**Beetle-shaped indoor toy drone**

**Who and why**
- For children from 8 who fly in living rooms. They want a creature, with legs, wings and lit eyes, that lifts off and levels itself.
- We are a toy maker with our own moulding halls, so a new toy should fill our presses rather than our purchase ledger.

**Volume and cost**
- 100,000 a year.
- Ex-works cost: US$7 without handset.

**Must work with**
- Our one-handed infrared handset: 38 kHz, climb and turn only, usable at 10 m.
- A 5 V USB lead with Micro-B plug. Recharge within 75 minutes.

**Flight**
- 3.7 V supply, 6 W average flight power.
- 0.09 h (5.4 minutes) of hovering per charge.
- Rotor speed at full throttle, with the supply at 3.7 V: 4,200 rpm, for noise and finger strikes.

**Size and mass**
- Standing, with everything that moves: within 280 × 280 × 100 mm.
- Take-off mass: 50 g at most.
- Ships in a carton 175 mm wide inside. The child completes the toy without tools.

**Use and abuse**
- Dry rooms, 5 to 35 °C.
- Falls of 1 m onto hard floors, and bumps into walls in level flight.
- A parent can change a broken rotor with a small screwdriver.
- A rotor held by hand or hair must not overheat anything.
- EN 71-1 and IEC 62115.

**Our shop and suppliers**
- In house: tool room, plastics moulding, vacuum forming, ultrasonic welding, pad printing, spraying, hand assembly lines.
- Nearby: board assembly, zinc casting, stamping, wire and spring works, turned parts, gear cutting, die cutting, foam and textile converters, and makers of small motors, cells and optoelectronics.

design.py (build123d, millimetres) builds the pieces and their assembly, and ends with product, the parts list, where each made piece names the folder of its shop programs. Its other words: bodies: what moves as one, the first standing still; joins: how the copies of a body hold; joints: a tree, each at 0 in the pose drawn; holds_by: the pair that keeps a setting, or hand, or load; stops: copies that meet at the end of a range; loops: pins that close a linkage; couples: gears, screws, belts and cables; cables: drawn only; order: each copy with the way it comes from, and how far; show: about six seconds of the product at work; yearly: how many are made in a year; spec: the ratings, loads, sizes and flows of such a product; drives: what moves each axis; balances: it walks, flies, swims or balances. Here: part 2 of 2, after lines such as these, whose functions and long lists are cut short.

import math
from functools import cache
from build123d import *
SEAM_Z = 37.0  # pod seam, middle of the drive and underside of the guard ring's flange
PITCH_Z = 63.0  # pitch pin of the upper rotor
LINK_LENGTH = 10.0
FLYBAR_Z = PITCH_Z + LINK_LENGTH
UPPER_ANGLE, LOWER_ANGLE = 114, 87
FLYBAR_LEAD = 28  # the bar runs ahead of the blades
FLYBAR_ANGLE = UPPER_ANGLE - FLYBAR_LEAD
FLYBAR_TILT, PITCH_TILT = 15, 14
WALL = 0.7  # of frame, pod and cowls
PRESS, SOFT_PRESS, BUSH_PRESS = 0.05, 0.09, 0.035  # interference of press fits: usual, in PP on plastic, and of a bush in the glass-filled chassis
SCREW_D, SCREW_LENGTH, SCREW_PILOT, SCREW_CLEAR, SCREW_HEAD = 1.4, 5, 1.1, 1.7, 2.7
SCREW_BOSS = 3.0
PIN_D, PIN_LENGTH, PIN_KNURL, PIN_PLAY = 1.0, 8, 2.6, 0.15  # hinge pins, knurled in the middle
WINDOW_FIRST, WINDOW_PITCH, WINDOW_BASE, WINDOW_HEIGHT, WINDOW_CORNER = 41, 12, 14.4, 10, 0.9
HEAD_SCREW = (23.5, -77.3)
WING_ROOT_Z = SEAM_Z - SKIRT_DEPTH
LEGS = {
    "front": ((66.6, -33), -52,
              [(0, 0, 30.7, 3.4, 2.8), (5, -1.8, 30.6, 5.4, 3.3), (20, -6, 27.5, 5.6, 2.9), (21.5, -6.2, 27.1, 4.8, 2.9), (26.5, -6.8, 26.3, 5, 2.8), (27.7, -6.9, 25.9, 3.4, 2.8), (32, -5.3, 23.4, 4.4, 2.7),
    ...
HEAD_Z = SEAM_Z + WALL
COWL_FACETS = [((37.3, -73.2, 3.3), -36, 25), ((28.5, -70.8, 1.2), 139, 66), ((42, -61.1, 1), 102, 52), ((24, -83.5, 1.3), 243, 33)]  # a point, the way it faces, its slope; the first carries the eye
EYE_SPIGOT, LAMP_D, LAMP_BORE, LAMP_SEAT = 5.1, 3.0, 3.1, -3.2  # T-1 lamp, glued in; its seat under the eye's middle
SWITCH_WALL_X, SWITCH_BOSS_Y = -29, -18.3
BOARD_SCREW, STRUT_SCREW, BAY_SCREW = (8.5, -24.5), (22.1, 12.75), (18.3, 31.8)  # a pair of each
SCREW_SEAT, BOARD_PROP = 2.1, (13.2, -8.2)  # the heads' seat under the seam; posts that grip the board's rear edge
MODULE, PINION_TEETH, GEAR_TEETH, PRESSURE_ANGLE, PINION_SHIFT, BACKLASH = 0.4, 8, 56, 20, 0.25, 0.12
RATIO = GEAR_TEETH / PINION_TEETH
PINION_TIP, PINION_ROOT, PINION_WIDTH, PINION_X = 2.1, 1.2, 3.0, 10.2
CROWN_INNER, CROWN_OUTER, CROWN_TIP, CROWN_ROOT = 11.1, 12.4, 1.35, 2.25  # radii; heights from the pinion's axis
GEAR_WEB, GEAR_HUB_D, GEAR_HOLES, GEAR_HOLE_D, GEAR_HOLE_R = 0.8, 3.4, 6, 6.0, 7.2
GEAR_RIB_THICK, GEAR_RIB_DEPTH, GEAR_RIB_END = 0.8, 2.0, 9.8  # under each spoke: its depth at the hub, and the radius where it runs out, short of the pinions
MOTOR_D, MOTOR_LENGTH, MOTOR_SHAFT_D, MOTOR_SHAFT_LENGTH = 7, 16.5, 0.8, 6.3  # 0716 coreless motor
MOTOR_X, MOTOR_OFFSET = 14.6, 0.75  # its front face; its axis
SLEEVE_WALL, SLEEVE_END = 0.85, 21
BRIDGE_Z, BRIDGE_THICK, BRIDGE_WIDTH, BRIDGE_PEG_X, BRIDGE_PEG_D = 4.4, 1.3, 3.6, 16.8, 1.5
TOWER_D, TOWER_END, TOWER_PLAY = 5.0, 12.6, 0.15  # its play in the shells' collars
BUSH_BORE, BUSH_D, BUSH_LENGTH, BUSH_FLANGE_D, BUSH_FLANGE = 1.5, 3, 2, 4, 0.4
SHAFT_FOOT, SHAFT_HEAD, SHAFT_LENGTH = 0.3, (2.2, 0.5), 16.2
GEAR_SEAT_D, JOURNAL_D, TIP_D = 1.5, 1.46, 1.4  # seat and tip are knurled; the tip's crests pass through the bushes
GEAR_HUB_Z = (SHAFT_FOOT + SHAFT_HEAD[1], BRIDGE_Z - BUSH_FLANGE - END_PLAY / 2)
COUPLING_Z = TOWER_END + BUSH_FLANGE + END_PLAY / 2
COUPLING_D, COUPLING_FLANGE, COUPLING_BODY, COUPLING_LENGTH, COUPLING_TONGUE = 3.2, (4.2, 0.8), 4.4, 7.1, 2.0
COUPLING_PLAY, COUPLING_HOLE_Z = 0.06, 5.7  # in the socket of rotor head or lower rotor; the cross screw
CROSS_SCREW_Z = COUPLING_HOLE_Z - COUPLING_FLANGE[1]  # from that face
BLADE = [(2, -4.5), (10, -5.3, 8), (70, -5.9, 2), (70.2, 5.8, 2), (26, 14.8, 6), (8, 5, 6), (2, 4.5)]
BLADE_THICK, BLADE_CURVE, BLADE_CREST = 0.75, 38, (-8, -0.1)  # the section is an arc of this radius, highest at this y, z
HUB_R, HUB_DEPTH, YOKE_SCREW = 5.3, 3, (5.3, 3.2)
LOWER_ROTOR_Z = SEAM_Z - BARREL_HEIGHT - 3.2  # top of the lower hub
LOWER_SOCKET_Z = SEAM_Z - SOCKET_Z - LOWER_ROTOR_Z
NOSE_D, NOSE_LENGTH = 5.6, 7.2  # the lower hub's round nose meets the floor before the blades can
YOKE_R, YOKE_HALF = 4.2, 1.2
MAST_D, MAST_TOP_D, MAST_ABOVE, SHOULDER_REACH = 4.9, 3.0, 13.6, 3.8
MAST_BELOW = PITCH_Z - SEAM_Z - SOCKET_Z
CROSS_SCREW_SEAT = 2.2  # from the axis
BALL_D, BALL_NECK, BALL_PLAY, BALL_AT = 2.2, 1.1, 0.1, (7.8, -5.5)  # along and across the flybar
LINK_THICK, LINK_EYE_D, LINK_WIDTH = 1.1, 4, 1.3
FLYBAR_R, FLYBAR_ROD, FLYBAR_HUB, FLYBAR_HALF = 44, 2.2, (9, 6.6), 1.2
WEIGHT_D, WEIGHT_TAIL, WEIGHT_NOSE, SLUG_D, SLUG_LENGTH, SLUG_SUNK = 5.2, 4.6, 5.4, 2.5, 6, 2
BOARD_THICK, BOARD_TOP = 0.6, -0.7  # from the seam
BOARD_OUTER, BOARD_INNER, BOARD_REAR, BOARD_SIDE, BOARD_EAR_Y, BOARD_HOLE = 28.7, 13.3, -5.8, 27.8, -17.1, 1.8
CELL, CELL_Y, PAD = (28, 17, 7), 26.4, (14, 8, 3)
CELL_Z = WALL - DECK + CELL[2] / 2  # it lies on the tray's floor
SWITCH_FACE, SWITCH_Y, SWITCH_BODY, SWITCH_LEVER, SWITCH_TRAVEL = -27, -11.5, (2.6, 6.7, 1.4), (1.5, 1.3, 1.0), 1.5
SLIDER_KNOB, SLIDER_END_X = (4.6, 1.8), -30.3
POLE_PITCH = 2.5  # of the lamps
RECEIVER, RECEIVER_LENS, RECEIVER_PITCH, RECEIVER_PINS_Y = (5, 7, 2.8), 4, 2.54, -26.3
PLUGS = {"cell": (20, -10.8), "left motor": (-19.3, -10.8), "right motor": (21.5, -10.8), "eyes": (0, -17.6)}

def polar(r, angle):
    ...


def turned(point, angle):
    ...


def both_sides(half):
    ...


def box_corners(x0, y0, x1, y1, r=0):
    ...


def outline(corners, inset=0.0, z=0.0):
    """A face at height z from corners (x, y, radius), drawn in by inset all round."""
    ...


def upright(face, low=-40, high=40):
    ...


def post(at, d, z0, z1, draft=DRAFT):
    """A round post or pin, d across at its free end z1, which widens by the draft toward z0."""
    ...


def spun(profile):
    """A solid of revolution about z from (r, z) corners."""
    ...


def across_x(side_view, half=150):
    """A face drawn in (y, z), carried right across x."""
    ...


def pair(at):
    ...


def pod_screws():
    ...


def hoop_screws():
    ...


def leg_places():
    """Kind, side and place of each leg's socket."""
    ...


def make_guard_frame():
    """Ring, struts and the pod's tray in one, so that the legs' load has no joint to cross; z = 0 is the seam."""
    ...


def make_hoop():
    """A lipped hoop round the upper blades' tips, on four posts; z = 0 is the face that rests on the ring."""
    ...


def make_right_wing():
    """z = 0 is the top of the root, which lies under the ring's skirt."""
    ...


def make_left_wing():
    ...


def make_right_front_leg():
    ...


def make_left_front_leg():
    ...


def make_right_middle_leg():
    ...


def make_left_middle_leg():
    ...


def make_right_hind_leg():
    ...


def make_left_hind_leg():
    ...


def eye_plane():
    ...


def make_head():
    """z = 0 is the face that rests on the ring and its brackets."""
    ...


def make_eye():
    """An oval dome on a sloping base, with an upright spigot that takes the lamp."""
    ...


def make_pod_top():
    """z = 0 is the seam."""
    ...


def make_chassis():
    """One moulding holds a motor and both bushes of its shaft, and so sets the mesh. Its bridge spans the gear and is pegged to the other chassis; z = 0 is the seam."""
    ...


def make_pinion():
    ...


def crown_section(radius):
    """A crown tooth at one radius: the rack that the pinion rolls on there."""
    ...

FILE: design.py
@cache
def make_crown_gear():
    """Teeth down; z = 0 is the pinion's axis. A rib under each spoke keeps the rim from lifting out of mesh."""
    back, hub, bore = CROWN_ROOT + GEAR_WEB, GEAR_HUB_D / 2, JOURNAL_D / 2
    face, end = (z - MOTOR_OFFSET for z in GEAR_HUB_Z)
    with BuildPart() as gear:
        add(spun([(bore, face + 0.3), (bore + 0.15, face), (hub - 0.05, face), (hub, CROWN_ROOT, 0.3), (CROWN_OUTER + 0.1, CROWN_ROOT), (CROWN_OUTER + 0.1, back), (hub, back), (hub - 0.1, end), (bore, end)]))
        with BuildSketch():
            with PolarLocations(GEAR_HOLE_R, GEAR_HOLES):
                Circle(GEAR_HOLE_D / 2)
        extrude(amount=back + 1, mode=Mode.SUBTRACT)
        with BuildSketch(Plane.XZ):
            add(outline([(hub - 0.3, CROWN_ROOT), (hub - 0.3, CROWN_ROOT - GEAR_RIB_DEPTH), (GEAR_RIB_END, CROWN_ROOT)]))
        spoke_rib = extrude(amount=GEAR_RIB_THICK / 2, both=True, mode=Mode.PRIVATE)
        with PolarLocations(0, GEAR_HOLES, start_angle=180 / GEAR_HOLES):
            add(spoke_rib)
        with PolarLocations(0, GEAR_TEETH, start_angle=180 / GEAR_TEETH):
            add(Solid.make_loft([crown_section(CROWN_INNER), crown_section(CROWN_OUTER)], ruled=True))
    return gear.part


def shaft_profile():
    """(r, z) from the head, which the gear is pressed against, over the gear's seat and the journal to the tip."""
    (head_d, head), seat, tip = SHAFT_HEAD, GEAR_HUB_Z[1] - SHAFT_FOOT - 0.3, COUPLING_Z - SHAFT_FOOT + 0.1
    return [(0, 0), (head_d / 2 - 0.15, 0), (head_d / 2, 0.15), (head_d / 2, head), (GEAR_SEAT_D / 2, head), (GEAR_SEAT_D / 2, seat - 0.1), (JOURNAL_D / 2, seat),
            (JOURNAL_D / 2, tip - 0.1), (TIP_D / 2, tip), (TIP_D / 2, SHAFT_LENGTH - 0.3), (TIP_D / 2 - 0.2, SHAFT_LENGTH), (0, SHAFT_LENGTH)]


def make_rotor_shaft():
    with BuildPart() as shaft:
        add(spun(shaft_profile()))
    return shaft.part


def coupling_spigot(play=0.0):
    """From the flange up: a round pilot, then a tongue with its flats toward y. With play, the socket for it."""
    r, half = (COUPLING_D + play) / 2, (COUPLING_TONGUE + play) / 2
    body, end = (z - COUPLING_FLANGE[1] + 3 * play for z in (COUPLING_BODY, COUPLING_LENGTH))
    mouth = [(0, -0.1), (r + 0.25, -0.1), (r, 0.3)] if play else [(0, 0), (r, 0)]
    with BuildPart() as spigot:
        add(spun([*mouth, (r, end - 0.3), (r - 0.3, end), (0, end)]))
        add(across_x(outline(both_sides([(3, -1), (3, body - 1.5), (half, body), (half, end - 0.3), (half - 0.2, end + 0.1)]))), mode=Mode.INTERSECT)
    return spigot.part


def cross_screw_holes(z):
    """Along y through a socket: clear under the head, and a pilot beyond the tongue."""
    axis = Plane((0, 0, z), z_dir=(0, 1, 0))
    return axis * spun([(0, -4), (SCREW_PILOT / 2, -4), (SCREW_PILOT / 2, 0), (SCREW_CLEAR / 2, 0), (SCREW_CLEAR / 2, CROSS_SCREW_SEAT), (SCREW_HEAD / 2 + 0.1, CROSS_SCREW_SEAT), (SCREW_HEAD / 2 + 0.1, 4), (0, 4)])


@cache
def make_coupling():
    """Pressed on the shaft's tip. Its flange runs on the outer bush, and a rotor slips over it and is held by a cross screw."""
    (flange_d, flange), bore = COUPLING_FLANGE, (TIP_D - PRESS) / 2
    depth = SHAFT_FOOT + SHAFT_LENGTH - COUPLING_Z + 0.5
    with BuildPart() as coupling:
        add(post((0, 0), flange_d, 0, flange, 0))
        add(Pos(0, 0, flange) * coupling_spigot())
        add(spun([(0, -0.1), (bore + 0.2, -0.1), (bore, 0.3), (bore, depth), (0, depth)]), mode=Mode.SUBTRACT)
        add(cross_hole(SCREW_PILOT, 90, COUPLING_HOLE_Z), mode=Mode.SUBTRACT)
    return coupling.part


# ================================================================ rotors
def blades():
    """Two cambered blades for a clockwise rotor; their pitch falls toward the tips with the chord."""
    camber = Plane((0, BLADE_CREST[0], BLADE_CREST[1] - BLADE_CURVE), x_dir=(0, 0, -1), z_dir=(1, 0, 0))
    with BuildPart() as pair:
        with BuildSketch(camber):
            Circle(BLADE_CURVE)
            Circle(BLADE_CURVE - BLADE_THICK, mode=Mode.SUBTRACT)
        extrude(amount=80)
        add(upright(outline(BLADE), -15, 5), mode=Mode.INTERSECT)
        add(pair.part.rotate(Axis.Z, 180))
    return pair.part


def yoke_screws():
    return [YOKE_SCREW, turned(YOKE_SCREW, 180)]


@cache
def make_upper_rotor():
    """z = 0 is the top of the hub, where the yoke bears."""
    with BuildPart() as rotor:
        add(blades())
        with BuildSketch():
            Circle(HUB_R)
            with Locations(yoke_screws()):
                Circle(SCREW_BOSS / 2 + 0.2)
        extrude(amount=-HUB_DEPTH)
        with BuildSketch(Plane.XY.offset(1)):
            SlotOverall(MAST_D + 3, MAST_D + 0.9, rotation=90)
            with Locations(yoke_screws()):
                Circle(SCREW_PILOT / 2)
        extrude(amount=-HUB_DEPTH - 3, mode=Mode.SUBTRACT)
    return rotor.part


@cache
def make_lower_rotor():
    """The other hand, on a cup that reaches up round the drive's tower, with the socket in its nose; z = 0 is the cup's rim."""
    floor, nose, socket = LOWER_SOCKET_Z - 0.8, LOWER_SOCKET_Z - NOSE_LENGTH, Pos(0, 0, LOWER_SOCKET_Z) * Rot(0, 180, 0)
    with BuildPart() as rotor:
        add(blades())
        mirror(about=Plane.XZ, mode=Mode.REPLACE)
        add(spun([(0, 0), (HUB_R, 0), (HUB_R, -HUB_DEPTH), (HUB_R - 1.2, floor), (NOSE_D / 2 + 0.1, floor, 0.4), (NOSE_D / 2, nose, 1.5), (0, nose)]))
        add(spun([(0, 1), (HUB_R - 0.8, 1), (HUB_R - 0.9, 0.3 - HUB_DEPTH), (HUB_R - 1.6, LOWER_SOCKET_Z), (0, LOWER_SOCKET_Z)]), mode=Mode.SUBTRACT)
        add([socket * coupling_spigot(COUPLING_PLAY), socket * cross_screw_holes(CROSS_SCREW_Z)], mode=Mode.SUBTRACT)
    return rotor.part


# ================================================================ rotor head
def ball_stud(centre, toward, length):
    """A ball on a neck that widens toward its root."""
    plane = Plane((*centre, 0), x_dir=(0, 0, 1), z_dir=(*polar(1, toward), 0))
    neck = BALL_NECK / 2
    under = math.sqrt((BALL_D / 2) ** 2 - neck ** 2)
    edges = [Edge.make_three_point_arc((0, -BALL_D / 2), (BALL_D / 2, 0), (neck, under))]
    rest = [(neck, under), (neck, under + 0.4), (0.85, length - 0.8), (0.85, length), (0, length), (0, -BALL_D / 2)]
    return plane * Solid.revolve(Plane.XZ * Face(Wire(edges + [Edge.make_line(a, b) for a, b in zip(rest, rest[1:])])), 360, Axis.Z)


def cross_hole(d, angle, z=0.0):
    return Plane((0, 0, z), z_dir=(*polar(1, angle), 0)) * post((0, 0), d, -PIN_LENGTH / 2 - 0.6, PIN_LENGTH / 2 + 0.6, 0)


def dowel(d, length):
    with BuildPart() as pin:
        Cylinder(d / 2, length, align=(Align.CENTER, Align.CENTER, Align.MIN))
        chamfer(pin.edges().filter_by(GeomType.CIRCLE), d / 10)
    return pin.part


def make_hinge_pin():
    return dowel(PIN_D, PIN_LENGTH)


def head_socket():
    """For the coupling, and cored on up to the pitch pin."""
    return Pos(0, 0, -MAST_BELOW) * coupling_spigot(COUPLING_PLAY) + post((0, 0), COUPLING_TONGUE - 0.5, -MAST_BELOW, -1.4, 0.4)


@cache
def rotor_head_moulding():
    """x runs along the flybar; z = 0 is the pitch pin."""
    tilt = math.radians(FLYBAR_TILT)
    shoulder = LINK_LENGTH - FLYBAR_HALF / math.cos(tilt) - SHOULDER_REACH * math.tan(tilt)
    with BuildPart() as head:
        add(spun([(0, -MAST_BELOW), (MAST_D / 2, -MAST_BELOW), (MAST_D / 2, 1.3), (MAST_TOP_D / 2, 2.6), (MAST_TOP_D / 2, MAST_ABOVE, 1.2), (0, MAST_ABOVE)]))
        add(Plane((0, 0, CROSS_SCREW_Z - MAST_BELOW), z_dir=(0, -1, 0)) * post((0, 0), SCREW_PILOT + 1.4, 1.5, SCREW_LENGTH - CROSS_SCREW_SEAT))  # hides the screw's point
        # one screw holds the whole head, so that a broken rotor can be changed
        add([head_socket(), cross_screw_holes(CROSS_SCREW_Z - MAST_BELOW)], mode=Mode.SUBTRACT)
        # shoulders that stop the flybar
        with BuildSketch(Plane.XZ):
            add(outline(both_sides([(1, shoulder - 2.2), (SHOULDER_REACH, shoulder - 0.9), (SHOULDER_REACH, shoulder)])))
        extrude(amount=0.8, both=True)
        add(cross_hole(PIN_D - PRESS, 90, LINK_LENGTH), mode=Mode.SUBTRACT)
    return head.part


def make_rotor_head():
    with BuildPart() as head:
        add(rotor_head_moulding())
        add(cross_hole(PIN_D - PRESS, FLYBAR_LEAD), mode=Mode.SUBTRACT)
    return head.part


@cache
def make_yoke():
    """Rocks on the pitch pin and carries the upper rotor; x runs along the blades."""
    ball, toward = turned(BALL_AT, -FLYBAR_LEAD), 90 - FLYBAR_LEAD
    root = Vector(*ball) + Vector(*polar(3.3, toward))
    with BuildPart() as yoke:
        with BuildSketch(Plane.XY.offset(-YOKE_HALF)):
            Circle(YOKE_R)
        extrude(amount=2 * YOKE_HALF)
        with BuildSketch(Plane.XY.offset(-YOKE_HALF)):
            for way in (1, -1):
                for end, width in ((Vector(*YOKE_SCREW) * way, SCREW_BOSS + 0.4), (root * way, 2.1)):
                    SlotCenterPoint(end * 0.7, end, width)
        extrude(amount=YOKE_HALF + 0.95)
        add([ball_stud(ball, toward, 3.3).rotate(Axis.Z, turn) for turn in (0, 180)])
        with BuildSketch(Plane.XY.offset(-2)):
            RectangleRounded(MAST_D + 0.3, MAST_D + 1.4, 2.2)
            with Locations(yoke_screws()):
                Circle(SCREW_CLEAR / 2)
        extrude(amount=4, mode=Mode.SUBTRACT)
        add(cross_hole(PIN_D + PIN_PLAY, 0), mode=Mode.SUBTRACT)
    return yoke.part


def weight_plane(way):
    """Origin at the open tail of a flybar weight, z toward its nose."""
    return Plane((way * FLYBAR_R, way * WEIGHT_TAIL, 0), x_dir=(0, 0, 1), z_dir=(0, -way, 0))


@cache
def make_flybar():
    """x runs along the bar, y along its pin."""
    length, width = FLYBAR_HUB
    r, long = WEIGHT_D / 2, WEIGHT_TAIL + WEIGHT_NOSE
    with BuildPart() as bar:
        with BuildSketch():
            add(outline(both_sides([(2, -PIN_LENGTH / 2 - 0.2, 1), (length / 2, -width / 2 + 0.6, 2), (length / 2 + 1.6, -1.5, 2), (9.8, -1.25, 0.5), (9.8, 1.25, 0.5), (length / 2 + 1.6, 1.5, 2), (length / 2, width / 2 - 0.6, 2), (2, PIN_LENGTH / 2 + 0.2, 1)])))
            RectangleRounded(6.2, MAST_TOP_D + 0.3, 0.8, mode=Mode.SUBTRACT)
        extrude(amount=FLYBAR_HALF, both=True)
        for way in (1, -1):
            add(Plane((0, 0, 0), x_dir=(0, 0, 1), z_dir=(way, 0, 0)) * post((0, 0), FLYBAR_ROD, 9, FLYBAR_R - 1.5, 0))
            add(ball_stud((way * BALL_AT[0], way * BALL_AT[1]), way * 90, abs(BALL_AT[1])))
            # bullet-shaped weight, bored so deep that spinning seats its steel slug
            add(weight_plane(way) * spun([(0, 0), (r - 0.5, 0, 0.4), (r + 0.08, long * 0.45, 16), (r - 0.45, long, 2), (0, long)]))
            add(weight_plane(way) * post((0, 0), SLUG_D - PRESS, -1, SLUG_SUNK + SLUG_LENGTH, 0), mode=Mode.SUBTRACT)
        add(cross_hole(PIN_D + PIN_PLAY, 90), mode=Mode.SUBTRACT)
    return bar.part


def socket_quarters(radius, way):
    """Two opposite quarters of a link's eye, from its middle to the face on that side."""
    return [Solid.make_cylinder(radius, LINK_THICK, Plane((0, 0, min(way, 0) * LINK_THICK)), 90).rotate(Axis.Z, turn + 45 * way) for turn in (0, 180)]


@cache
def make_link():
    """Lies flat, with a ball socket at x = 0 and at x = LINK_LENGTH. Each socket has two lips on either face, a quarter turn apart, so that it moulds with no undercut."""
    r = (BALL_D + BALL_PLAY) / 2
    with BuildPart() as link:
        with BuildSketch():
            Rectangle(LINK_LENGTH, LINK_WIDTH, align=(Align.MIN, Align.CENTER))
            with Locations((0, 0), (LINK_LENGTH, 0)):
                Circle(LINK_EYE_D / 2)
        extrude(amount=LINK_THICK / 2, both=True)
        for x in (0, LINK_LENGTH):
            with Locations((x, 0)):
                Sphere(r, rotation=(0, 0, 10), mode=Mode.SUBTRACT)
                for quarter in socket_quarters(r + 0.02, 1) + socket_quarters(r + 0.02, -1):
                    add(quarter, mode=Mode.SUBTRACT)
    return link.part


# ================================================================ electrics
SWITCH_AT = (SWITCH_FACE + SWITCH_BODY[0] / 2, SWITCH_Y, SEAM_Z + BOARD_TOP + SWITCH_BODY[2] / 2)
LEVER_Y = SWITCH_Y + SWITCH_TRAVEL / 2  # off


@cache
def make_board():
    """A crescent round the gears, fitted parts up.."""
    with BuildPart() as board:
        with BuildSketch() as plan:
            Circle(BOARD_OUTER)
            add(outline(box_corners(-BOARD_SIDE, BOARD_EAR_Y, -20, 0, 1.5)))
            Circle(BOARD_INNER, mode=Mode.SUBTRACT)
            add(outline(box_corners(-BOARD_SIDE, -40, BOARD_SIDE - 1, BOARD_REAR)), mode=Mode.INTERSECT)
            fillet(plan.vertices().group_by(Axis.Y)[-1], 1)
            fillet(plan.vertices().sort_by_distance((5 - BOARD_SIDE, BOARD_EAR_Y, 0))[0], 1)
            with Locations(pair(BOARD_SCREW)):
                Circle(BOARD_HOLE / 2, mode=Mode.SUBTRACT)
        extrude(amount=BOARD_THICK)
    return board.part


def make_slider():
    """The knob of the power switch, with a plate inside the wall and a slot for the lever; x = 0 is the switch's face."""
    wall, half = SWITCH_WALL_X + WALL - SWITCH_FACE + 0.15, SLIDER_KNOB[1] / 2
    with BuildPart() as slider:
        with BuildSketch(Plane.YZ.offset(wall)):
            add(outline(box_corners(-SLIDER_KNOB[0] / 2 - 1.4, BOARD_TOP + 0.15, SLIDER_KNOB[0] / 2 + 1.4, half + 0.9)))
        extrude(amount=-wall - 0.05)
        with BuildSketch(Plane.YZ.offset(wall)):
            RectangleRounded(*SLIDER_KNOB, 0.3)
        extrude(amount=SLIDER_END_X - SWITCH_FACE - wall)
        add(upright(outline(box_corners(-SWITCH_LEVER[0] - 0.2, -SWITCH_LEVER[1] / 2 - 0.08, 1, SWITCH_LEVER[1] / 2 + 0.08))), mode=Mode.SUBTRACT)
    return slider.part


def make_cell_pad():
    with BuildPart() as pad:
        with BuildSketch():
            RectangleRounded(PAD[0], PAD[1], 2)
        extrude(amount=PAD[2])
    return pad.part


# ================================================================ bought parts
def make_motor():
    with BuildPart() as motor:
        r = MOTOR_D / 2
        add(spun([(0.45, 0), (r - 0.3, 0), (r, 0.3), (r, MOTOR_LENGTH - 1.2), (r - 0.2, MOTOR_LENGTH - 1.2), (r - 0.2, MOTOR_LENGTH), (0, MOTOR_LENGTH), (0, 14), (2.8, 14), (2.8, 1.5), (0.45, 1.5)]))
    return motor.part


def make_motor_rotor():
    with BuildPart() as rotor:
        r = MOTOR_SHAFT_D / 2
        add(spun([(0, -MOTOR_SHAFT_LENGTH), (r - 0.1, -MOTOR_SHAFT_LENGTH), (r, -MOTOR_SHAFT_LENGTH + 0.2), (r, 1.55), (2.7, 1.55), (2.7, 13.95), (0, 13.95)]))
    return rotor.part


def make_bush():
    """z = 0 is the back of the flange."""
    with BuildPart() as bush:
        r, body = BUSH_D / 2, BUSH_LENGTH - BUSH_FLANGE
        add(spun([(BUSH_BORE / 2, -BUSH_FLANGE), (BUSH_FLANGE_D / 2, -BUSH_FLANGE), (BUSH_FLANGE_D / 2, 0), (r, 0), (r, body - 0.3), (r - 0.2, body), (BUSH_BORE / 2, body)]))
    return bush.part


def make_slug():
    return dowel(SLUG_D, SLUG_LENGTH)


def make_screw():
    with BuildPart() as screw:
        add(spun([(0, -SCREW_LENGTH), (0.15, -SCREW_LENGTH), (SCREW_D / 2, 1.12 - SCREW_LENGTH), (SCREW_D / 2, 0), (SCREW_HEAD / 2, 0), (SCREW_HEAD / 2, 0.67), (0.95, 1.16), (0, 1.16)]))
        with BuildSketch(Plane.XY.offset(0.6)):
            Rectangle(1.5, 0.35)
            Rectangle(0.35, 1.5)
        extrude(amount=1, mode=Mode.SUBTRACT)
    return screw.part


def make_lamp():
    with BuildPart() as lamp:
        add(spun([(0, 0), (1.9, 0), (1.9, 1), (LAMP_D / 2, 1), (LAMP_D / 2, 5.16, 1.45), (0, 5.16)]))
        with BuildSketch():
            with GridLocations(POLE_PITCH, 0, 2, 1):
                Rectangle(0.5, 0.5)
        extrude(amount=-4)
    return lamp.part


def block(size, radius=0.0):
    with BuildPart() as part:
        Box(*size)
        if radius:
            fillet(part.edges().filter_by(Axis.X), radius)
    return part.part


def make_cell():
    return block(CELL, 1.2)


def make_receiver():
    """Lies on its back, lens up, with its three legs bent down into the board; the origin is under the lens."""
    width, length, thick = RECEIVER
    bend, leg = RECEIVER_PINS_Y + WINDOW_FIRST, 0.4
    with BuildPart() as receiver:
        with Locations((0, 0.7, 0)):
            Box(width, length, thick, align=(Align.CENTER, Align.CENTER, Align.MIN))
        add(spun([(0, thick), (RECEIVER_LENS / 2, thick), (RECEIVER_LENS / 2, thick + RECEIVER_LENS / 2, RECEIVER_LENS / 2 - 0.1), (0, thick + RECEIVER_LENS / 2)]))
        side_view = [(0, 1), (bend - leg / 2, 1, 0.4), (bend - leg / 2, BOARD_TOP), (bend + leg / 2, BOARD_TOP), (bend + leg / 2, 1 + leg, 0.8), (0, 1 + leg)]
        with GridLocations(RECEIVER_PITCH, 0, 3, 1):
            add(across_x(outline(side_view), 0.25))
    return receiver.part


def make_switch():
    with BuildPart() as switch:
        Box(*SWITCH_BODY)
        with Locations((-SWITCH_BODY[0] / 2, 0, 0)):
            Box(3, SWITCH_LEVER[1] + SWITCH_TRAVEL, SWITCH_LEVER[2] + 0.1, mode=Mode.SUBTRACT)
    return switch.part


def make_switch_lever():
    return block((SWITCH_LEVER[0] + 1.45, *SWITCH_LEVER[1:]))


# ================================================================ places
FLIP, OVER = Rot(180, 0, 0), Rot(0, 180, 0)
AT_SEAM = Pos(0, 0, SEAM_Z)
UNITS = [AT_SEAM, AT_SEAM * OVER]  # the upper and the lower drive
AT_LOWER_ROTOR = Pos(0, 0, LOWER_ROTOR_Z) * Rot(0, 0, LOWER_ANGLE)
AT_MAST = Pos(0, 0, PITCH_Z) * Rot(0, 0, FLYBAR_ANGLE)
AT_YOKE = Pos(0, 0, PITCH_Z) * Rot(0, 0, UPPER_ANGLE)
AT_FLYBAR = Pos(0, 0, FLYBAR_Z) * Rot(0, 0, FLYBAR_ANGLE)
LINK_AT = [turned(BALL_AT, FLYBAR_ANGLE + turn) for turn in (0, 180)]
AT_SOCKETS = [AT_MAST * Pos(0, 0, -MAST_BELOW), AT_LOWER_ROTOR * Pos(0, 0, LOWER_SOCKET_Z) * OVER]


def at_motor(side, x):
    """On a motor's axis at x from the mast, with z outward and x toward the teeth that it drives."""
    return Location(Plane((side * x, 0, SEAM_Z + side * MOTOR_OFFSET), x_dir=(0, 0, side), z_dir=(side, 0, 0)))


def at_eye(side):
    centre = eye_plane().origin
    return Location((side * centre.X, centre.Y, HEAD_Z + centre.Z), side * (COWL_FACETS[0][1] + 90))


if __name__ == "__main__":
    bush, screw, motor, motor_rotor, hinge_pin, shaft, slug, lamp = make_bush(), make_screw(), make_motor(), make_motor_rotor(), make_hinge_pin(), make_rotor_shaft(), make_slug(), make_lamp()
    leg_at = {(kind, side): place for kind, side, place in leg_places()}
    assembly = Compound(children=[
        AT_SEAM * make_guard_frame(),  # Guard frame-1
        AT_SEAM * make_pod_top(),  # Pod top-1
        *[unit * make_chassis() for unit in UNITS],  # Chassis
        Pos(0, 0, WING_ROOT_Z) * make_right_wing(),  # Right wing-1
        Pos(0, 0, WING_ROOT_Z) * make_left_wing(),  # Left wing-1
        leg_at["front", 1] * make_right_front_leg(),  # Right front leg-1
        leg_at["front", -1] * make_left_front_leg(),  # Left front leg-1
        leg_at["middle", 1] * make_right_middle_leg(),  # Right middle leg-1
        leg_at["middle", -1] * make_left_middle_leg(),  # Left middle leg-1
        leg_at["hind", 1] * make_right_hind_leg(),  # Right hind leg-1
        leg_at["hind", -1] * make_left_hind_leg(),  # Left hind leg-1
        Pos(0, 0, HEAD_Z) * make_head(),  # Head-1
        Pos(0, 0, HEAD_Z) * make_hoop(),  # Hoop-1
        *[at_eye(side) * make_eye() for side in (1, -1)],  # Eye
        *[at_eye(side) * Pos(0, 0, LAMP_SEAT - 1) * lamp for side in (1, -1)],  # Eye lamp
        AT_SEAM * Pos(0, -WINDOW_FIRST) * make_receiver(),  # Infrared receiver-1
        *[at_motor(side, MOTOR_X) * motor for side in (1, -1)],  # Motor
        *[at_motor(side, MOTOR_X) * motor_rotor for side in (1, -1)],  # Motor rotor
        *[at_motor(side, PINION_X) * make_pinion() for side in (1, -1)],  # Pinion
        *[unit * Pos(0, 0, MOTOR_OFFSET) * make_crown_gear() for unit in UNITS],  # Crown gear
        *[unit * Pos(0, 0, SHAFT_FOOT) * shaft for unit in UNITS],  # Rotor shaft
        *[unit * Pos(0, 0, BRIDGE_Z) * bush for unit in UNITS],  # Bush
        *[unit * Pos(0, 0, TOWER_END) * FLIP * bush for unit in UNITS],  # Bush
        *[socket * Pos(0, 0, -COUPLING_FLANGE[1]) * make_coupling() for socket in AT_SOCKETS],  # Coupling
        AT_LOWER_ROTOR * make_lower_rotor(),  # Lower rotor-1
        AT_MAST * make_rotor_head(),  # Rotor head-1
        AT_YOKE * make_yoke(),  # Yoke-1
        AT_YOKE * Pos(0, 0, -YOKE_HALF) * make_upper_rotor(),  # Upper rotor-1
        AT_FLYBAR * make_flybar(),  # Flybar-1
        *[AT_FLYBAR * Location(weight_plane(way).offset(SLUG_SUNK)) * slug for way in (1, -1)],  # Flybar slug
        *[Location(Plane((*at, PITCH_Z), x_dir=(0, 0, 1), z_dir=(*polar(1, FLYBAR_ANGLE + 90), 0))) * make_link() for at in LINK_AT],  # Link
        AT_YOKE * Rot(0, 90, 0) * Pos(0, 0, -PIN_LENGTH / 2) * hinge_pin,  # Hinge pin-1
        AT_FLYBAR * Rot(90, 0, 0) * Pos(0, 0, -PIN_LENGTH / 2) * hinge_pin,  # Hinge pin-2
        AT_SEAM * Pos(0, 0, BOARD_TOP - BOARD_THICK) * make_board(),  # Board-1
        Pos(*SWITCH_AT) * make_switch(),  # Switch-1
        Pos(SWITCH_FACE - 0.025, LEVER_Y, SWITCH_AT[2]) * make_switch_lever(),  # Switch lever-1
        Pos(SWITCH_FACE, LEVER_Y, SEAM_Z) * make_slider(),  # Slider-1
        AT_SEAM * Pos(0, CELL_Y, CELL_Z) * make_cell(),  # Cell-1
        AT_SEAM * Pos(0, CELL_Y, CELL_Z + CELL[2] / 2) * make_cell_pad(),  # Cell pad-1
        *[Pos(*at, SEAM_Z - SCREW_SEAT) * FLIP * screw for at in pod_screws()],  # Screw
        *[Pos(side * HEAD_SCREW[0], HEAD_SCREW[1], SEAM_Z) * FLIP * screw for side in (1, -1)],  # Screw
        *[AT_YOKE * Pos(*at, 0.95) * screw for at in yoke_screws()],  # Screw
        *[socket * Pos(0, CROSS_SCREW_SEAT, CROSS_SCREW_Z) * Rot(-90, 0, 0) * screw for socket in AT_SOCKETS],  # Screw
        *[Pos(*at, SEAM_Z) * FLIP * screw for at in hoop_screws()],  # Screw
    ])

# ================================================================ product
GREEN, BLACK, ORANGE, WHITE = "#3aa54c plastic", "#1b1b1d plastic", "#f8461a plastic", "#f0eee6 plastic"
UP, DOWN = [0, 0, 1], [0, 0, -1]
SIDES = ("Right", "Left")
LEG_NAMES = [f"{side} {kind} leg" for kind in LEGS for side in SIDES]
MOTOR_NAME = "coreless brushed DC motor 0716, 7 x 16.5, 3.7 V 5 W, 60000 rpm, 1.0 ohm"
SWITCH_NAME = "slide switch SPDT, side lever, PCM12 size"
ROTOR_RPM = 4200  # at full throttle on a half-spent cell; it hovers at 3600
BLADE_AXIS, FLYBAR_PIN, LOWER_SCREW = [*polar(1, UPPER_ANGLE), 0], [*polar(1, FLYBAR_ANGLE + 90), 0], [*polar(1, LOWER_ANGLE + 90), 0]


def made(name, material, finish, **more):
    return {name: {"folder": name.lower().replace(" ", "_"), "material": material, "finish": finish, **more}}


def opposite(way):
    return [-v for v in way]


def screws(*numbers):
    return [f"Screw-{k}" for k in numbers]


def lead(d, colour, *points):
    """Heights are from the seam."""
    return {"d": d, "finish": f"{colour} plastic", "through": [["frame", [x, y, SEAM_Z + z]] for x, y, z in points]}


IN_PLUG = BOARD_TOP + 0.8  # height at which a lead leaves its plug on top of the board


def cell_lead(pole):
    """From the plug under the board's rear edge, under the right motor and over the bulkhead to the cell's end."""
    x, y, under = PLUGS["cell"][0] + pole, PLUGS["cell"][1] + 4.2, SLEEVE_END - 0.6 + 0.75 * pole
    return [(x, y, -2.4), (x + 0.1, -4.8, -2.9), (under - 0.1, -2.4, -3.9), (under, 0, -4.4), (under - 0.1, 2.4, -4), (19.6 + 0.7 * pole, 5.5, -2.7), (18.4 + 0.65 * pole, 10, -0.7), (17.6 + 0.7 * pole, 15, 0.7),
            (17.2 + 0.7 * pole, 19.5 + pole / 2, 0.7), (16.1 + 0.5 * pole, 23.2 + pole, -0.3), (CELL[0] / 2, 25.6 + 1.2 * pole, CELL_Z)]


def motor_lead(side, pole):
    """From the motor's end cap, round in the barrel and back along the motor into the mouth of its plug."""
    end, z = MOTOR_X + MOTOR_LENGTH, side * MOTOR_OFFSET + 0.45 * pole
    plug_x, plug_y = PLUGS["right motor" if side > 0 else "left motor"]
    x, over = plug_x + 0.6 * pole, IN_PLUG + 0.6 - 0.35 * pole * side
    loop = [(side * end, 1.2, z), (side * (end + 2.4), 0.9, z), (side * (end + 4), -1.6, z), (side * (end + 2.2), -4.2, (z + over) / 2 + 0.2 * pole), (side * (end - 2.5), -4.5, over), (side * 25.5, -4.9, over)]
    return loop + [(x + side * 0.9, -6.1, (over + IN_PLUG) / 2), (x, plug_y + 3, IN_PLUG), (x, plug_y + 2.2, IN_PLUG)]


def eye_lead(side, pole):
    """From the plug, along a trough on the front strut and along the ring, all under the cover, into the cowl and down to one leg of the lamp."""
    foot = (at_eye(side) * Pos(side * pole * POLE_PITCH / 2, 0, LAMP_SEAT - 4.6)).position
    x, y, low, high = 5.5 + 0.33 * pole, -70.1 + 0.33 * pole, 0.35, WALL + 0.4
    start = [(1.2 + 0.6 * pole, PLUGS["eyes"][1] - reach, IN_PLUG) for reach in (2.2, 3)] + [(2.5 + 0.55 * pole, -23, 0.3), (x - 0.7, -26.5, 0.4)]
    strut = [(x, along, low) for along in (-30, -33, -48, -61, -63.5)] + [(x - 0.15, -66.8, high), (x + 0.55, y + 0.7, high)]
    ring = [(reach, y, high) for reach in (8.6, 11, 18, 24)] + [(26.5 + 0.2 * pole, y, high), (28.4 + 0.3 * pole, y - 1, high), (30.2 + 0.3 * pole, y - 2.2, high - 0.5)]
    dive = [(31.7 + 0.2 * pole, -73.3 + 0.6 * pole, -1.2), (33.3 + 0.3 * pole, -73.7 + 0.9 * pole, foot.Z - SEAM_Z + 0.7)]
    return [(side * px, py, pz) for px, py, pz in start + strut + ring + dive] + [(foot.X, foot.Y, foot.Z - SEAM_Z)]


def drive_unit(k, side):
    """Built and set on the bench, where an anvil backs the shaft's head for both presses."""
    out = [0, 0, side]
    return [
        {"group": f"gear {k}", "steps": [{"put": [f"Rotor shaft-{k}"]}, {"put": [f"Crown gear-{k}"], "from": out, "travel": 18}]},
        {"group": f"motor {k}", "steps": [{"put": [f"Motor-{k}", f"Motor rotor-{k}"]}, {"put": [f"Pinion-{k}"], "from": [-side, 0, 0], "travel": 7}]},
        {"group": f"drive {k}", "steps": [
            {"put": [f"Chassis-{k}"]}, {"put": [f"Bush-{k}"], "from": opposite(out), "travel": 4}, {"put": [f"Bush-{k + 2}"], "from": out, "travel": 4},
            {"put": [f"@gear {k}"], "from": opposite(out), "travel": 24}, {"put": [f"Coupling-{k}"], "from": out, "travel": 6}, {"put": [f"@motor {k}"], "from": [side, 0, 0], "travel": 16}]},
    ]


product = {
    "name": "Stinger beetle toy drone with coaxial rotors",
    "yearly": 100000,
    "pieces": {
        **made("Guard frame", "PP", GREEN), **made("Pod top", "PP", GREEN), **made("Hoop", "PP", GREEN), **made("Chassis", "PP-GF30", WHITE),
        **made("Right wing", "PP", BLACK), **made("Left wing", "PP", BLACK), **made("Head", "PP", BLACK), **made("Eye", "PC", "#c4c9cb plastic"),
        **{key: value for name in LEG_NAMES for key, value in made(name, "PP", BLACK).items()},
        **made("Pinion", "PA6", WHITE), **made("Crown gear", "acetal (POM)", WHITE), **made("Coupling", "acetal (POM)", BLACK),
        **made("Rotor shaft", "stainless steel 304", "stainless steel"), **made("Hinge pin", "stainless steel 304", "stainless steel"),
        **made("Upper rotor", "PP", ORANGE), **made("Lower rotor", "PP", ORANGE),
        **made("Rotor head", "acetal (POM)", BLACK), **made("Yoke", "PA6", BLACK), **made("Flybar", "PA6", BLACK), **made("Link", "acetal (POM)", BLACK, flexible=True),
        **made("Board", "FR4", "green"), **made("Slider", "ABS", BLACK), **made("Cell pad", "foam", "dark grey foam"),
        "Motor": {"bought": MOTOR_NAME, "material": "steel", "finish": "nickel", "grams": 2.0},
        "Motor rotor": {"bought": MOTOR_NAME, "material": "steel", "finish": "steel", "grams": 0.5},
        "Bush": {"bought": "oil-filled sintered bronze flanged bush 1.5 x 3 x 2", "material": "sintered bronze", "finish": "bronze", "grams": 0.08},
        "Cell": {"bought": "lithium polymer cell 701725, 3.7 V 0.18 Ah 30C, with 6 A protection circuit and series PTC thermistor", "material": "lithium polymer", "finish": "aluminium", "grams": 4.5},
        "Switch": {"bought": SWITCH_NAME, "material": "steel", "finish": "nickel", "grams": 0.08},
        "Switch lever": {"bought": SWITCH_NAME, "material": "PA6", "finish": BLACK, "grams": 0.01},
        "Infrared receiver": {"bought": "infrared receiver module TSOP38238, 38 kHz, 2.5 to 5.5 V", "material": "epoxy", "finish": BLACK, "grams": 0.25},
        "Eye lamp": {"bought": "LED 3"},
        "Flybar slug": {"bought": f"ISO2338 {SLUG_D}x{SLUG_LENGTH}", "finish": "blackened steel"},
        "Screw": {"bought": f"TAPPING {SCREW_D}x{SCREW_LENGTH}", "finish": "nickel"},
    },
    "bodies": {
        "frame": ["Guard frame-1"],
        "mast": ["Rotor shaft-1", "Crown gear-1", "Coupling-1", "Rotor head-1", "Hinge pin-1", "Hinge pin-2", "Screw-11"],
        "upper blades": ["Yoke-1", "Upper rotor-1", *screws(9, 10)],
        "flybar": ["Flybar-1", "Flybar slug-1", "Flybar slug-2"],
        "link 1": ["Link-1"],
        "link 2": ["Link-2"],
        "lower blades": ["Rotor shaft-2", "Crown gear-2", "Coupling-2", "Lower rotor-1", "Screw-12"],
        "right armature": ["Motor rotor-1", "Pinion-1"],
        "left armature": ["Motor rotor-2", "Pinion-2"],
        "slider": ["Slider-1", "Switch lever-1"],
    },
    "joins": [
        *[[f"{name}-1", "Guard frame-1", "press"] for name in [*LEG_NAMES, "Right wing", "Left wing", "Pod top"]],
        *[[f"{a}-{k}", b.format(k), "press"] for k in (1, 2) for a, b in (
            ("Eye", "Head-1"), ("Motor", "Chassis-{}"), ("Bush", "Chassis-{}"), ("Pinion", "Motor rotor-{}"), ("Crown gear", "Rotor shaft-{}"), ("Coupling", "Rotor shaft-{}"), ("Hinge pin", "Rotor head-1"), ("Flybar slug", "Flybar-1"))],
        ["Bush-3", "Chassis-1", "press"], ["Bush-4", "Chassis-2", "press"], ["Chassis-1", "Chassis-2", "press"],
        ["Switch-1", "Board-1", "solder"], ["Infrared receiver-1", "Board-1", "solder"], ["Cell pad-1", "Cell-1", "glue"], ["Eye lamp-1", "Eye-1", "glue"], ["Eye lamp-2", "Eye-2", "glue"],
    ],
    "joints": [
        {"name": "upper rotor", "type": "hinge", "on": "frame", "moves": "mast", "at": [0, 0, SEAM_Z + TOWER_END], "axis": DOWN},
        {"name": "lower rotor", "type": "hinge", "on": "frame", "moves": "lower blades", "at": [0, 0, SEAM_Z - TOWER_END], "axis": UP},
        {"name": "right motor", "type": "hinge", "on": "frame", "moves": "right armature", "at": [MOTOR_X, 0, SEAM_Z + MOTOR_OFFSET], "axis": [1, 0, 0]},
        {"name": "left motor", "type": "hinge", "on": "frame", "moves": "left armature", "at": [-MOTOR_X, 0, SEAM_Z - MOTOR_OFFSET], "axis": [-1, 0, 0]},
        # its spin holds the flybar in its plane, and the links pass its tilt on to the blades
        {"name": "flybar", "type": "hinge", "on": "mast", "moves": "flybar", "at": [0, 0, FLYBAR_Z], "axis": FLYBAR_PIN, "range": [-FLYBAR_TILT, FLYBAR_TILT]},
        {"name": "blade pitch", "type": "hinge", "on": "mast", "moves": "upper blades", "at": [0, 0, PITCH_Z], "axis": BLADE_AXIS, "range": [-PITCH_TILT, PITCH_TILT]},
        *[{"name": f"link {k}", "type": "ball", "on": "flybar", "moves": f"link {k}", "at": [*at, FLYBAR_Z], "axis": UP, "range": [-20, 20]} for k, at in enumerate(LINK_AT, 1)],
        {"name": "power switch", "type": "slide", "on": "frame", "moves": "slider", "at": [SWITCH_FACE, LEVER_Y, SWITCH_AT[2]], "axis": [0, -1, 0], "range": [0, SWITCH_TRAVEL], "holds_by": ["Switch lever-1", "Switch-1"]},
    ],
    "stops": [
        *[{"joint": "flybar", "at": end, "between": ["Flybar-1", "Rotor head-1"]} for end in (-FLYBAR_TILT, FLYBAR_TILT)],
        *[{"joint": "power switch", "at": end, "between": ["Switch lever-1", "Switch-1"]} for end in (0, SWITCH_TRAVEL)],
    ],
    "loops": [{"between": [f"link {k}", "upper blades"], "type": "ball", "at": [*at, PITCH_Z], "axis": UP} for k, at in enumerate(LINK_AT, 1)],
    "couples": [
        {"follows": "right motor", "drive": "upper rotor", "ratio": RATIO, "between": ["Pinion-1", "Crown gear-1"]},
        {"follows": "left motor", "drive": "lower rotor", "ratio": RATIO, "between": ["Pinion-2", "Crown gear-2"]},
    ],
    # Each motor gives 0.57 mN m for each ampere above the 0.1 A that it takes idle, and the gears pass on 85% of it:
    # 3.1 mN m at the rotor hovering (1.01 A), 4.1 at full throttle (1.3 A), and 8 at the board's limit of 2.5 A.
    "drives": [{"joint": joint, "by": [f"Motor-{k}", f"Motor rotor-{k}"], "rated": 0.0041, "peak": 0.008, "speed": ROTOR_RPM * 6, "brake": False} for k, joint in enumerate(("upper rotor", "lower rotor"), 1)],
    "balances": True,

    "order": [
        *drive_unit(1, 1),
        *drive_unit(2, -1),
        {"group": "drives", "steps": [{"put": ["@drive 2"]}, {"put": ["@drive 1"], "from": UP, "travel": 14}]},
        {"group": "board", "steps": [{"put": ["Board-1"]}, {"put": ["Switch-1", "Switch lever-1"], "from": UP, "travel": 4}, {"put": ["Infrared receiver-1"], "from": UP, "travel": 4}, {"put": ["Slider-1"], "from": [-1, 0, 0], "travel": 4}]},
        {"group": "head", "steps": [{"put": ["Head-1"]}, {"put": ["Eye-1", "Eye-2"], "from": UP, "travel": 10}, {"put": ["Eye lamp-1", "Eye lamp-2"], "from": DOWN, "travel": 10}]},
        {"group": "flybar", "steps": [{"put": ["Flybar-1"]}, {"put": ["Flybar slug-1"], "from": FLYBAR_PIN, "travel": 10}, {"put": ["Flybar slug-2"], "from": opposite(FLYBAR_PIN), "travel": 10}]},
        {"group": "rotor", "steps": [{"put": ["Upper rotor-1"]}, {"put": ["Yoke-1"], "from": UP, "travel": 5}, {"put": screws(9, 10), "from": UP, "travel": 7}]},
        {"group": "rotor head", "steps": [
            {"put": ["Rotor head-1"]}, {"put": ["@rotor"], "from": DOWN, "travel": 16}, {"put": ["Hinge pin-1"], "from": BLADE_AXIS, "travel": 10},
            {"put": ["@flybar"], "from": UP, "travel": 8}, {"put": ["Hinge pin-2"], "from": FLYBAR_PIN, "travel": 10},
            {"put": ["Link-1"], "from": opposite(FLYBAR_PIN), "travel": 4}, {"put": ["Link-2"], "from": FLYBAR_PIN, "travel": 4}]},
        # the tray is filled from above; the cell is plugged into the board before that goes in, and the other leads before the top does
        {"put": ["Guard frame-1"]},
        {"put": ["@head"], "from": [0, -1, 0], "travel": 60},
        {"put": screws(7, 8), "from": DOWN, "travel": 10},
        {"put": ["Cell-1"], "from": UP, "travel": 10},
        {"put": ["Cell pad-1"], "from": UP, "travel": 5},
        {"put": ["@board"], "from": UP, "travel": 10},
        {"put": ["@drives"], "from": UP, "travel": 25},
        {"put": ["Pod top-1"], "from": UP, "travel": 25},
        {"put": screws(1, 2, 3, 4, 5, 6), "from": DOWN, "travel": 12},
        # nothing is pressed on a shaft once the pod is shut
        {"put": ["Lower rotor-1"], "from": DOWN, "travel": 12},
        {"put": ["Screw-12"], "from": LOWER_SCREW, "travel": 7},
        {"put": ["@rotor head"], "from": UP, "travel": 10},
        {"put": ["Screw-11"], "from": FLYBAR_PIN, "travel": 7},
        {"put": ["Hoop-1"], "from": UP, "travel": 40},
        {"put": screws(13, 14, 15, 16), "from": DOWN, "travel": 10},
        # the buyer's share
        {"put": ["Right wing-1", "Left wing-1"], "from": DOWN, "travel": 30},
        {"put": [f"{name}-1" for name in LEG_NAMES], "from": DOWN, "travel": 10},
    ],
    # Supply: one 3.7 V cell (5.4 A for good) on plug J1 (6.5 A); 3 A at full throttle, 5 A with both rotors blocked. The switch turns on MOSFET Q3, which feeds all but the charger.
    # Logic: 2.8 V, 12 mA from regulator U4, for controller U1, yaw gyro U5 and, through a filter, the infrared receiver.
    # Charging: 5 V, 0.2 A from a USB Micro-B lead at socket J4, through U2 to the cell.
    # Right motor (upper rotor): MOSFET Q1, diode D1, shunt R11, plug J2 (2.5 A). Left motor (lower rotor): MOSFET Q2, diode D2, shunt R12, plug J3. U1's comparators chop each at 2.5 A.
    # U1 sets the throttle by chopping at 100 kHz; D1 and D2, across the motors, keep the current flowing between pulses.
    # A motor that takes three quarters of its stall current at the present throttle for 0.3 s is blocked: both stop until the throttle has been at zero.
    # Eye lamps: 15 mA together, through R6, R19 and plug J5.
    # There are no brakes or encoders; the switch cuts the drives.
    # The controller needs firmware for throttle, heading, stall, lost signal and a low cell, which is not written here
    # Each pair of leads ends in a keyed plug at the board, and in sleeved solder joints at a lamp; neither is drawn
    "cables": [
        *[lead(1.1, colour, *cell_lead(pole)) for colour, pole in (("red", -1), ("black", 1))],
        *[lead(0.6, colour, *motor_lead(side, pole)) for side in (1, -1) for colour, pole in (("red", 1), ("blue", -1))],
        *[lead(0.6, "black", *eye_lead(side, pole)) for side in (1, -1) for pole in (1, -1)],
    ],
    "show": [
        {"move": {"power switch": SWITCH_TRAVEL}, "seconds": 0.5},
        {"light": True, "seconds": 0.4},
        {"move": {"upper rotor": 360, "lower rotor": 360}, "seconds": 1.2},
        {"move": {"upper rotor": 1080, "lower rotor": 1080, "flybar": 12}, "seconds": 1.2, "steady": True},
        {"move": {"upper rotor": 1980, "lower rotor": 1800, "flybar": -12}, "seconds": 1.4, "steady": True},
        {"move": {"upper rotor": 2880, "lower rotor": 2880, "flybar": 0}, "seconds": 1.4, "steady": True},
    ],
    # No hand works the flybar: on a fresh cell each 0.45 g weight pulls with 4.7 N, and 1.2 N of that acts across the bar at its stop.
    "spec": {"size": [245, 240, 77], "grams": 46, "volts": 3.7, "watts": 6, "run_hours": 0.09, "rpm": ROTOR_RPM, "loads": [{"joint": "flybar", "newtons": 1.2}]},
}
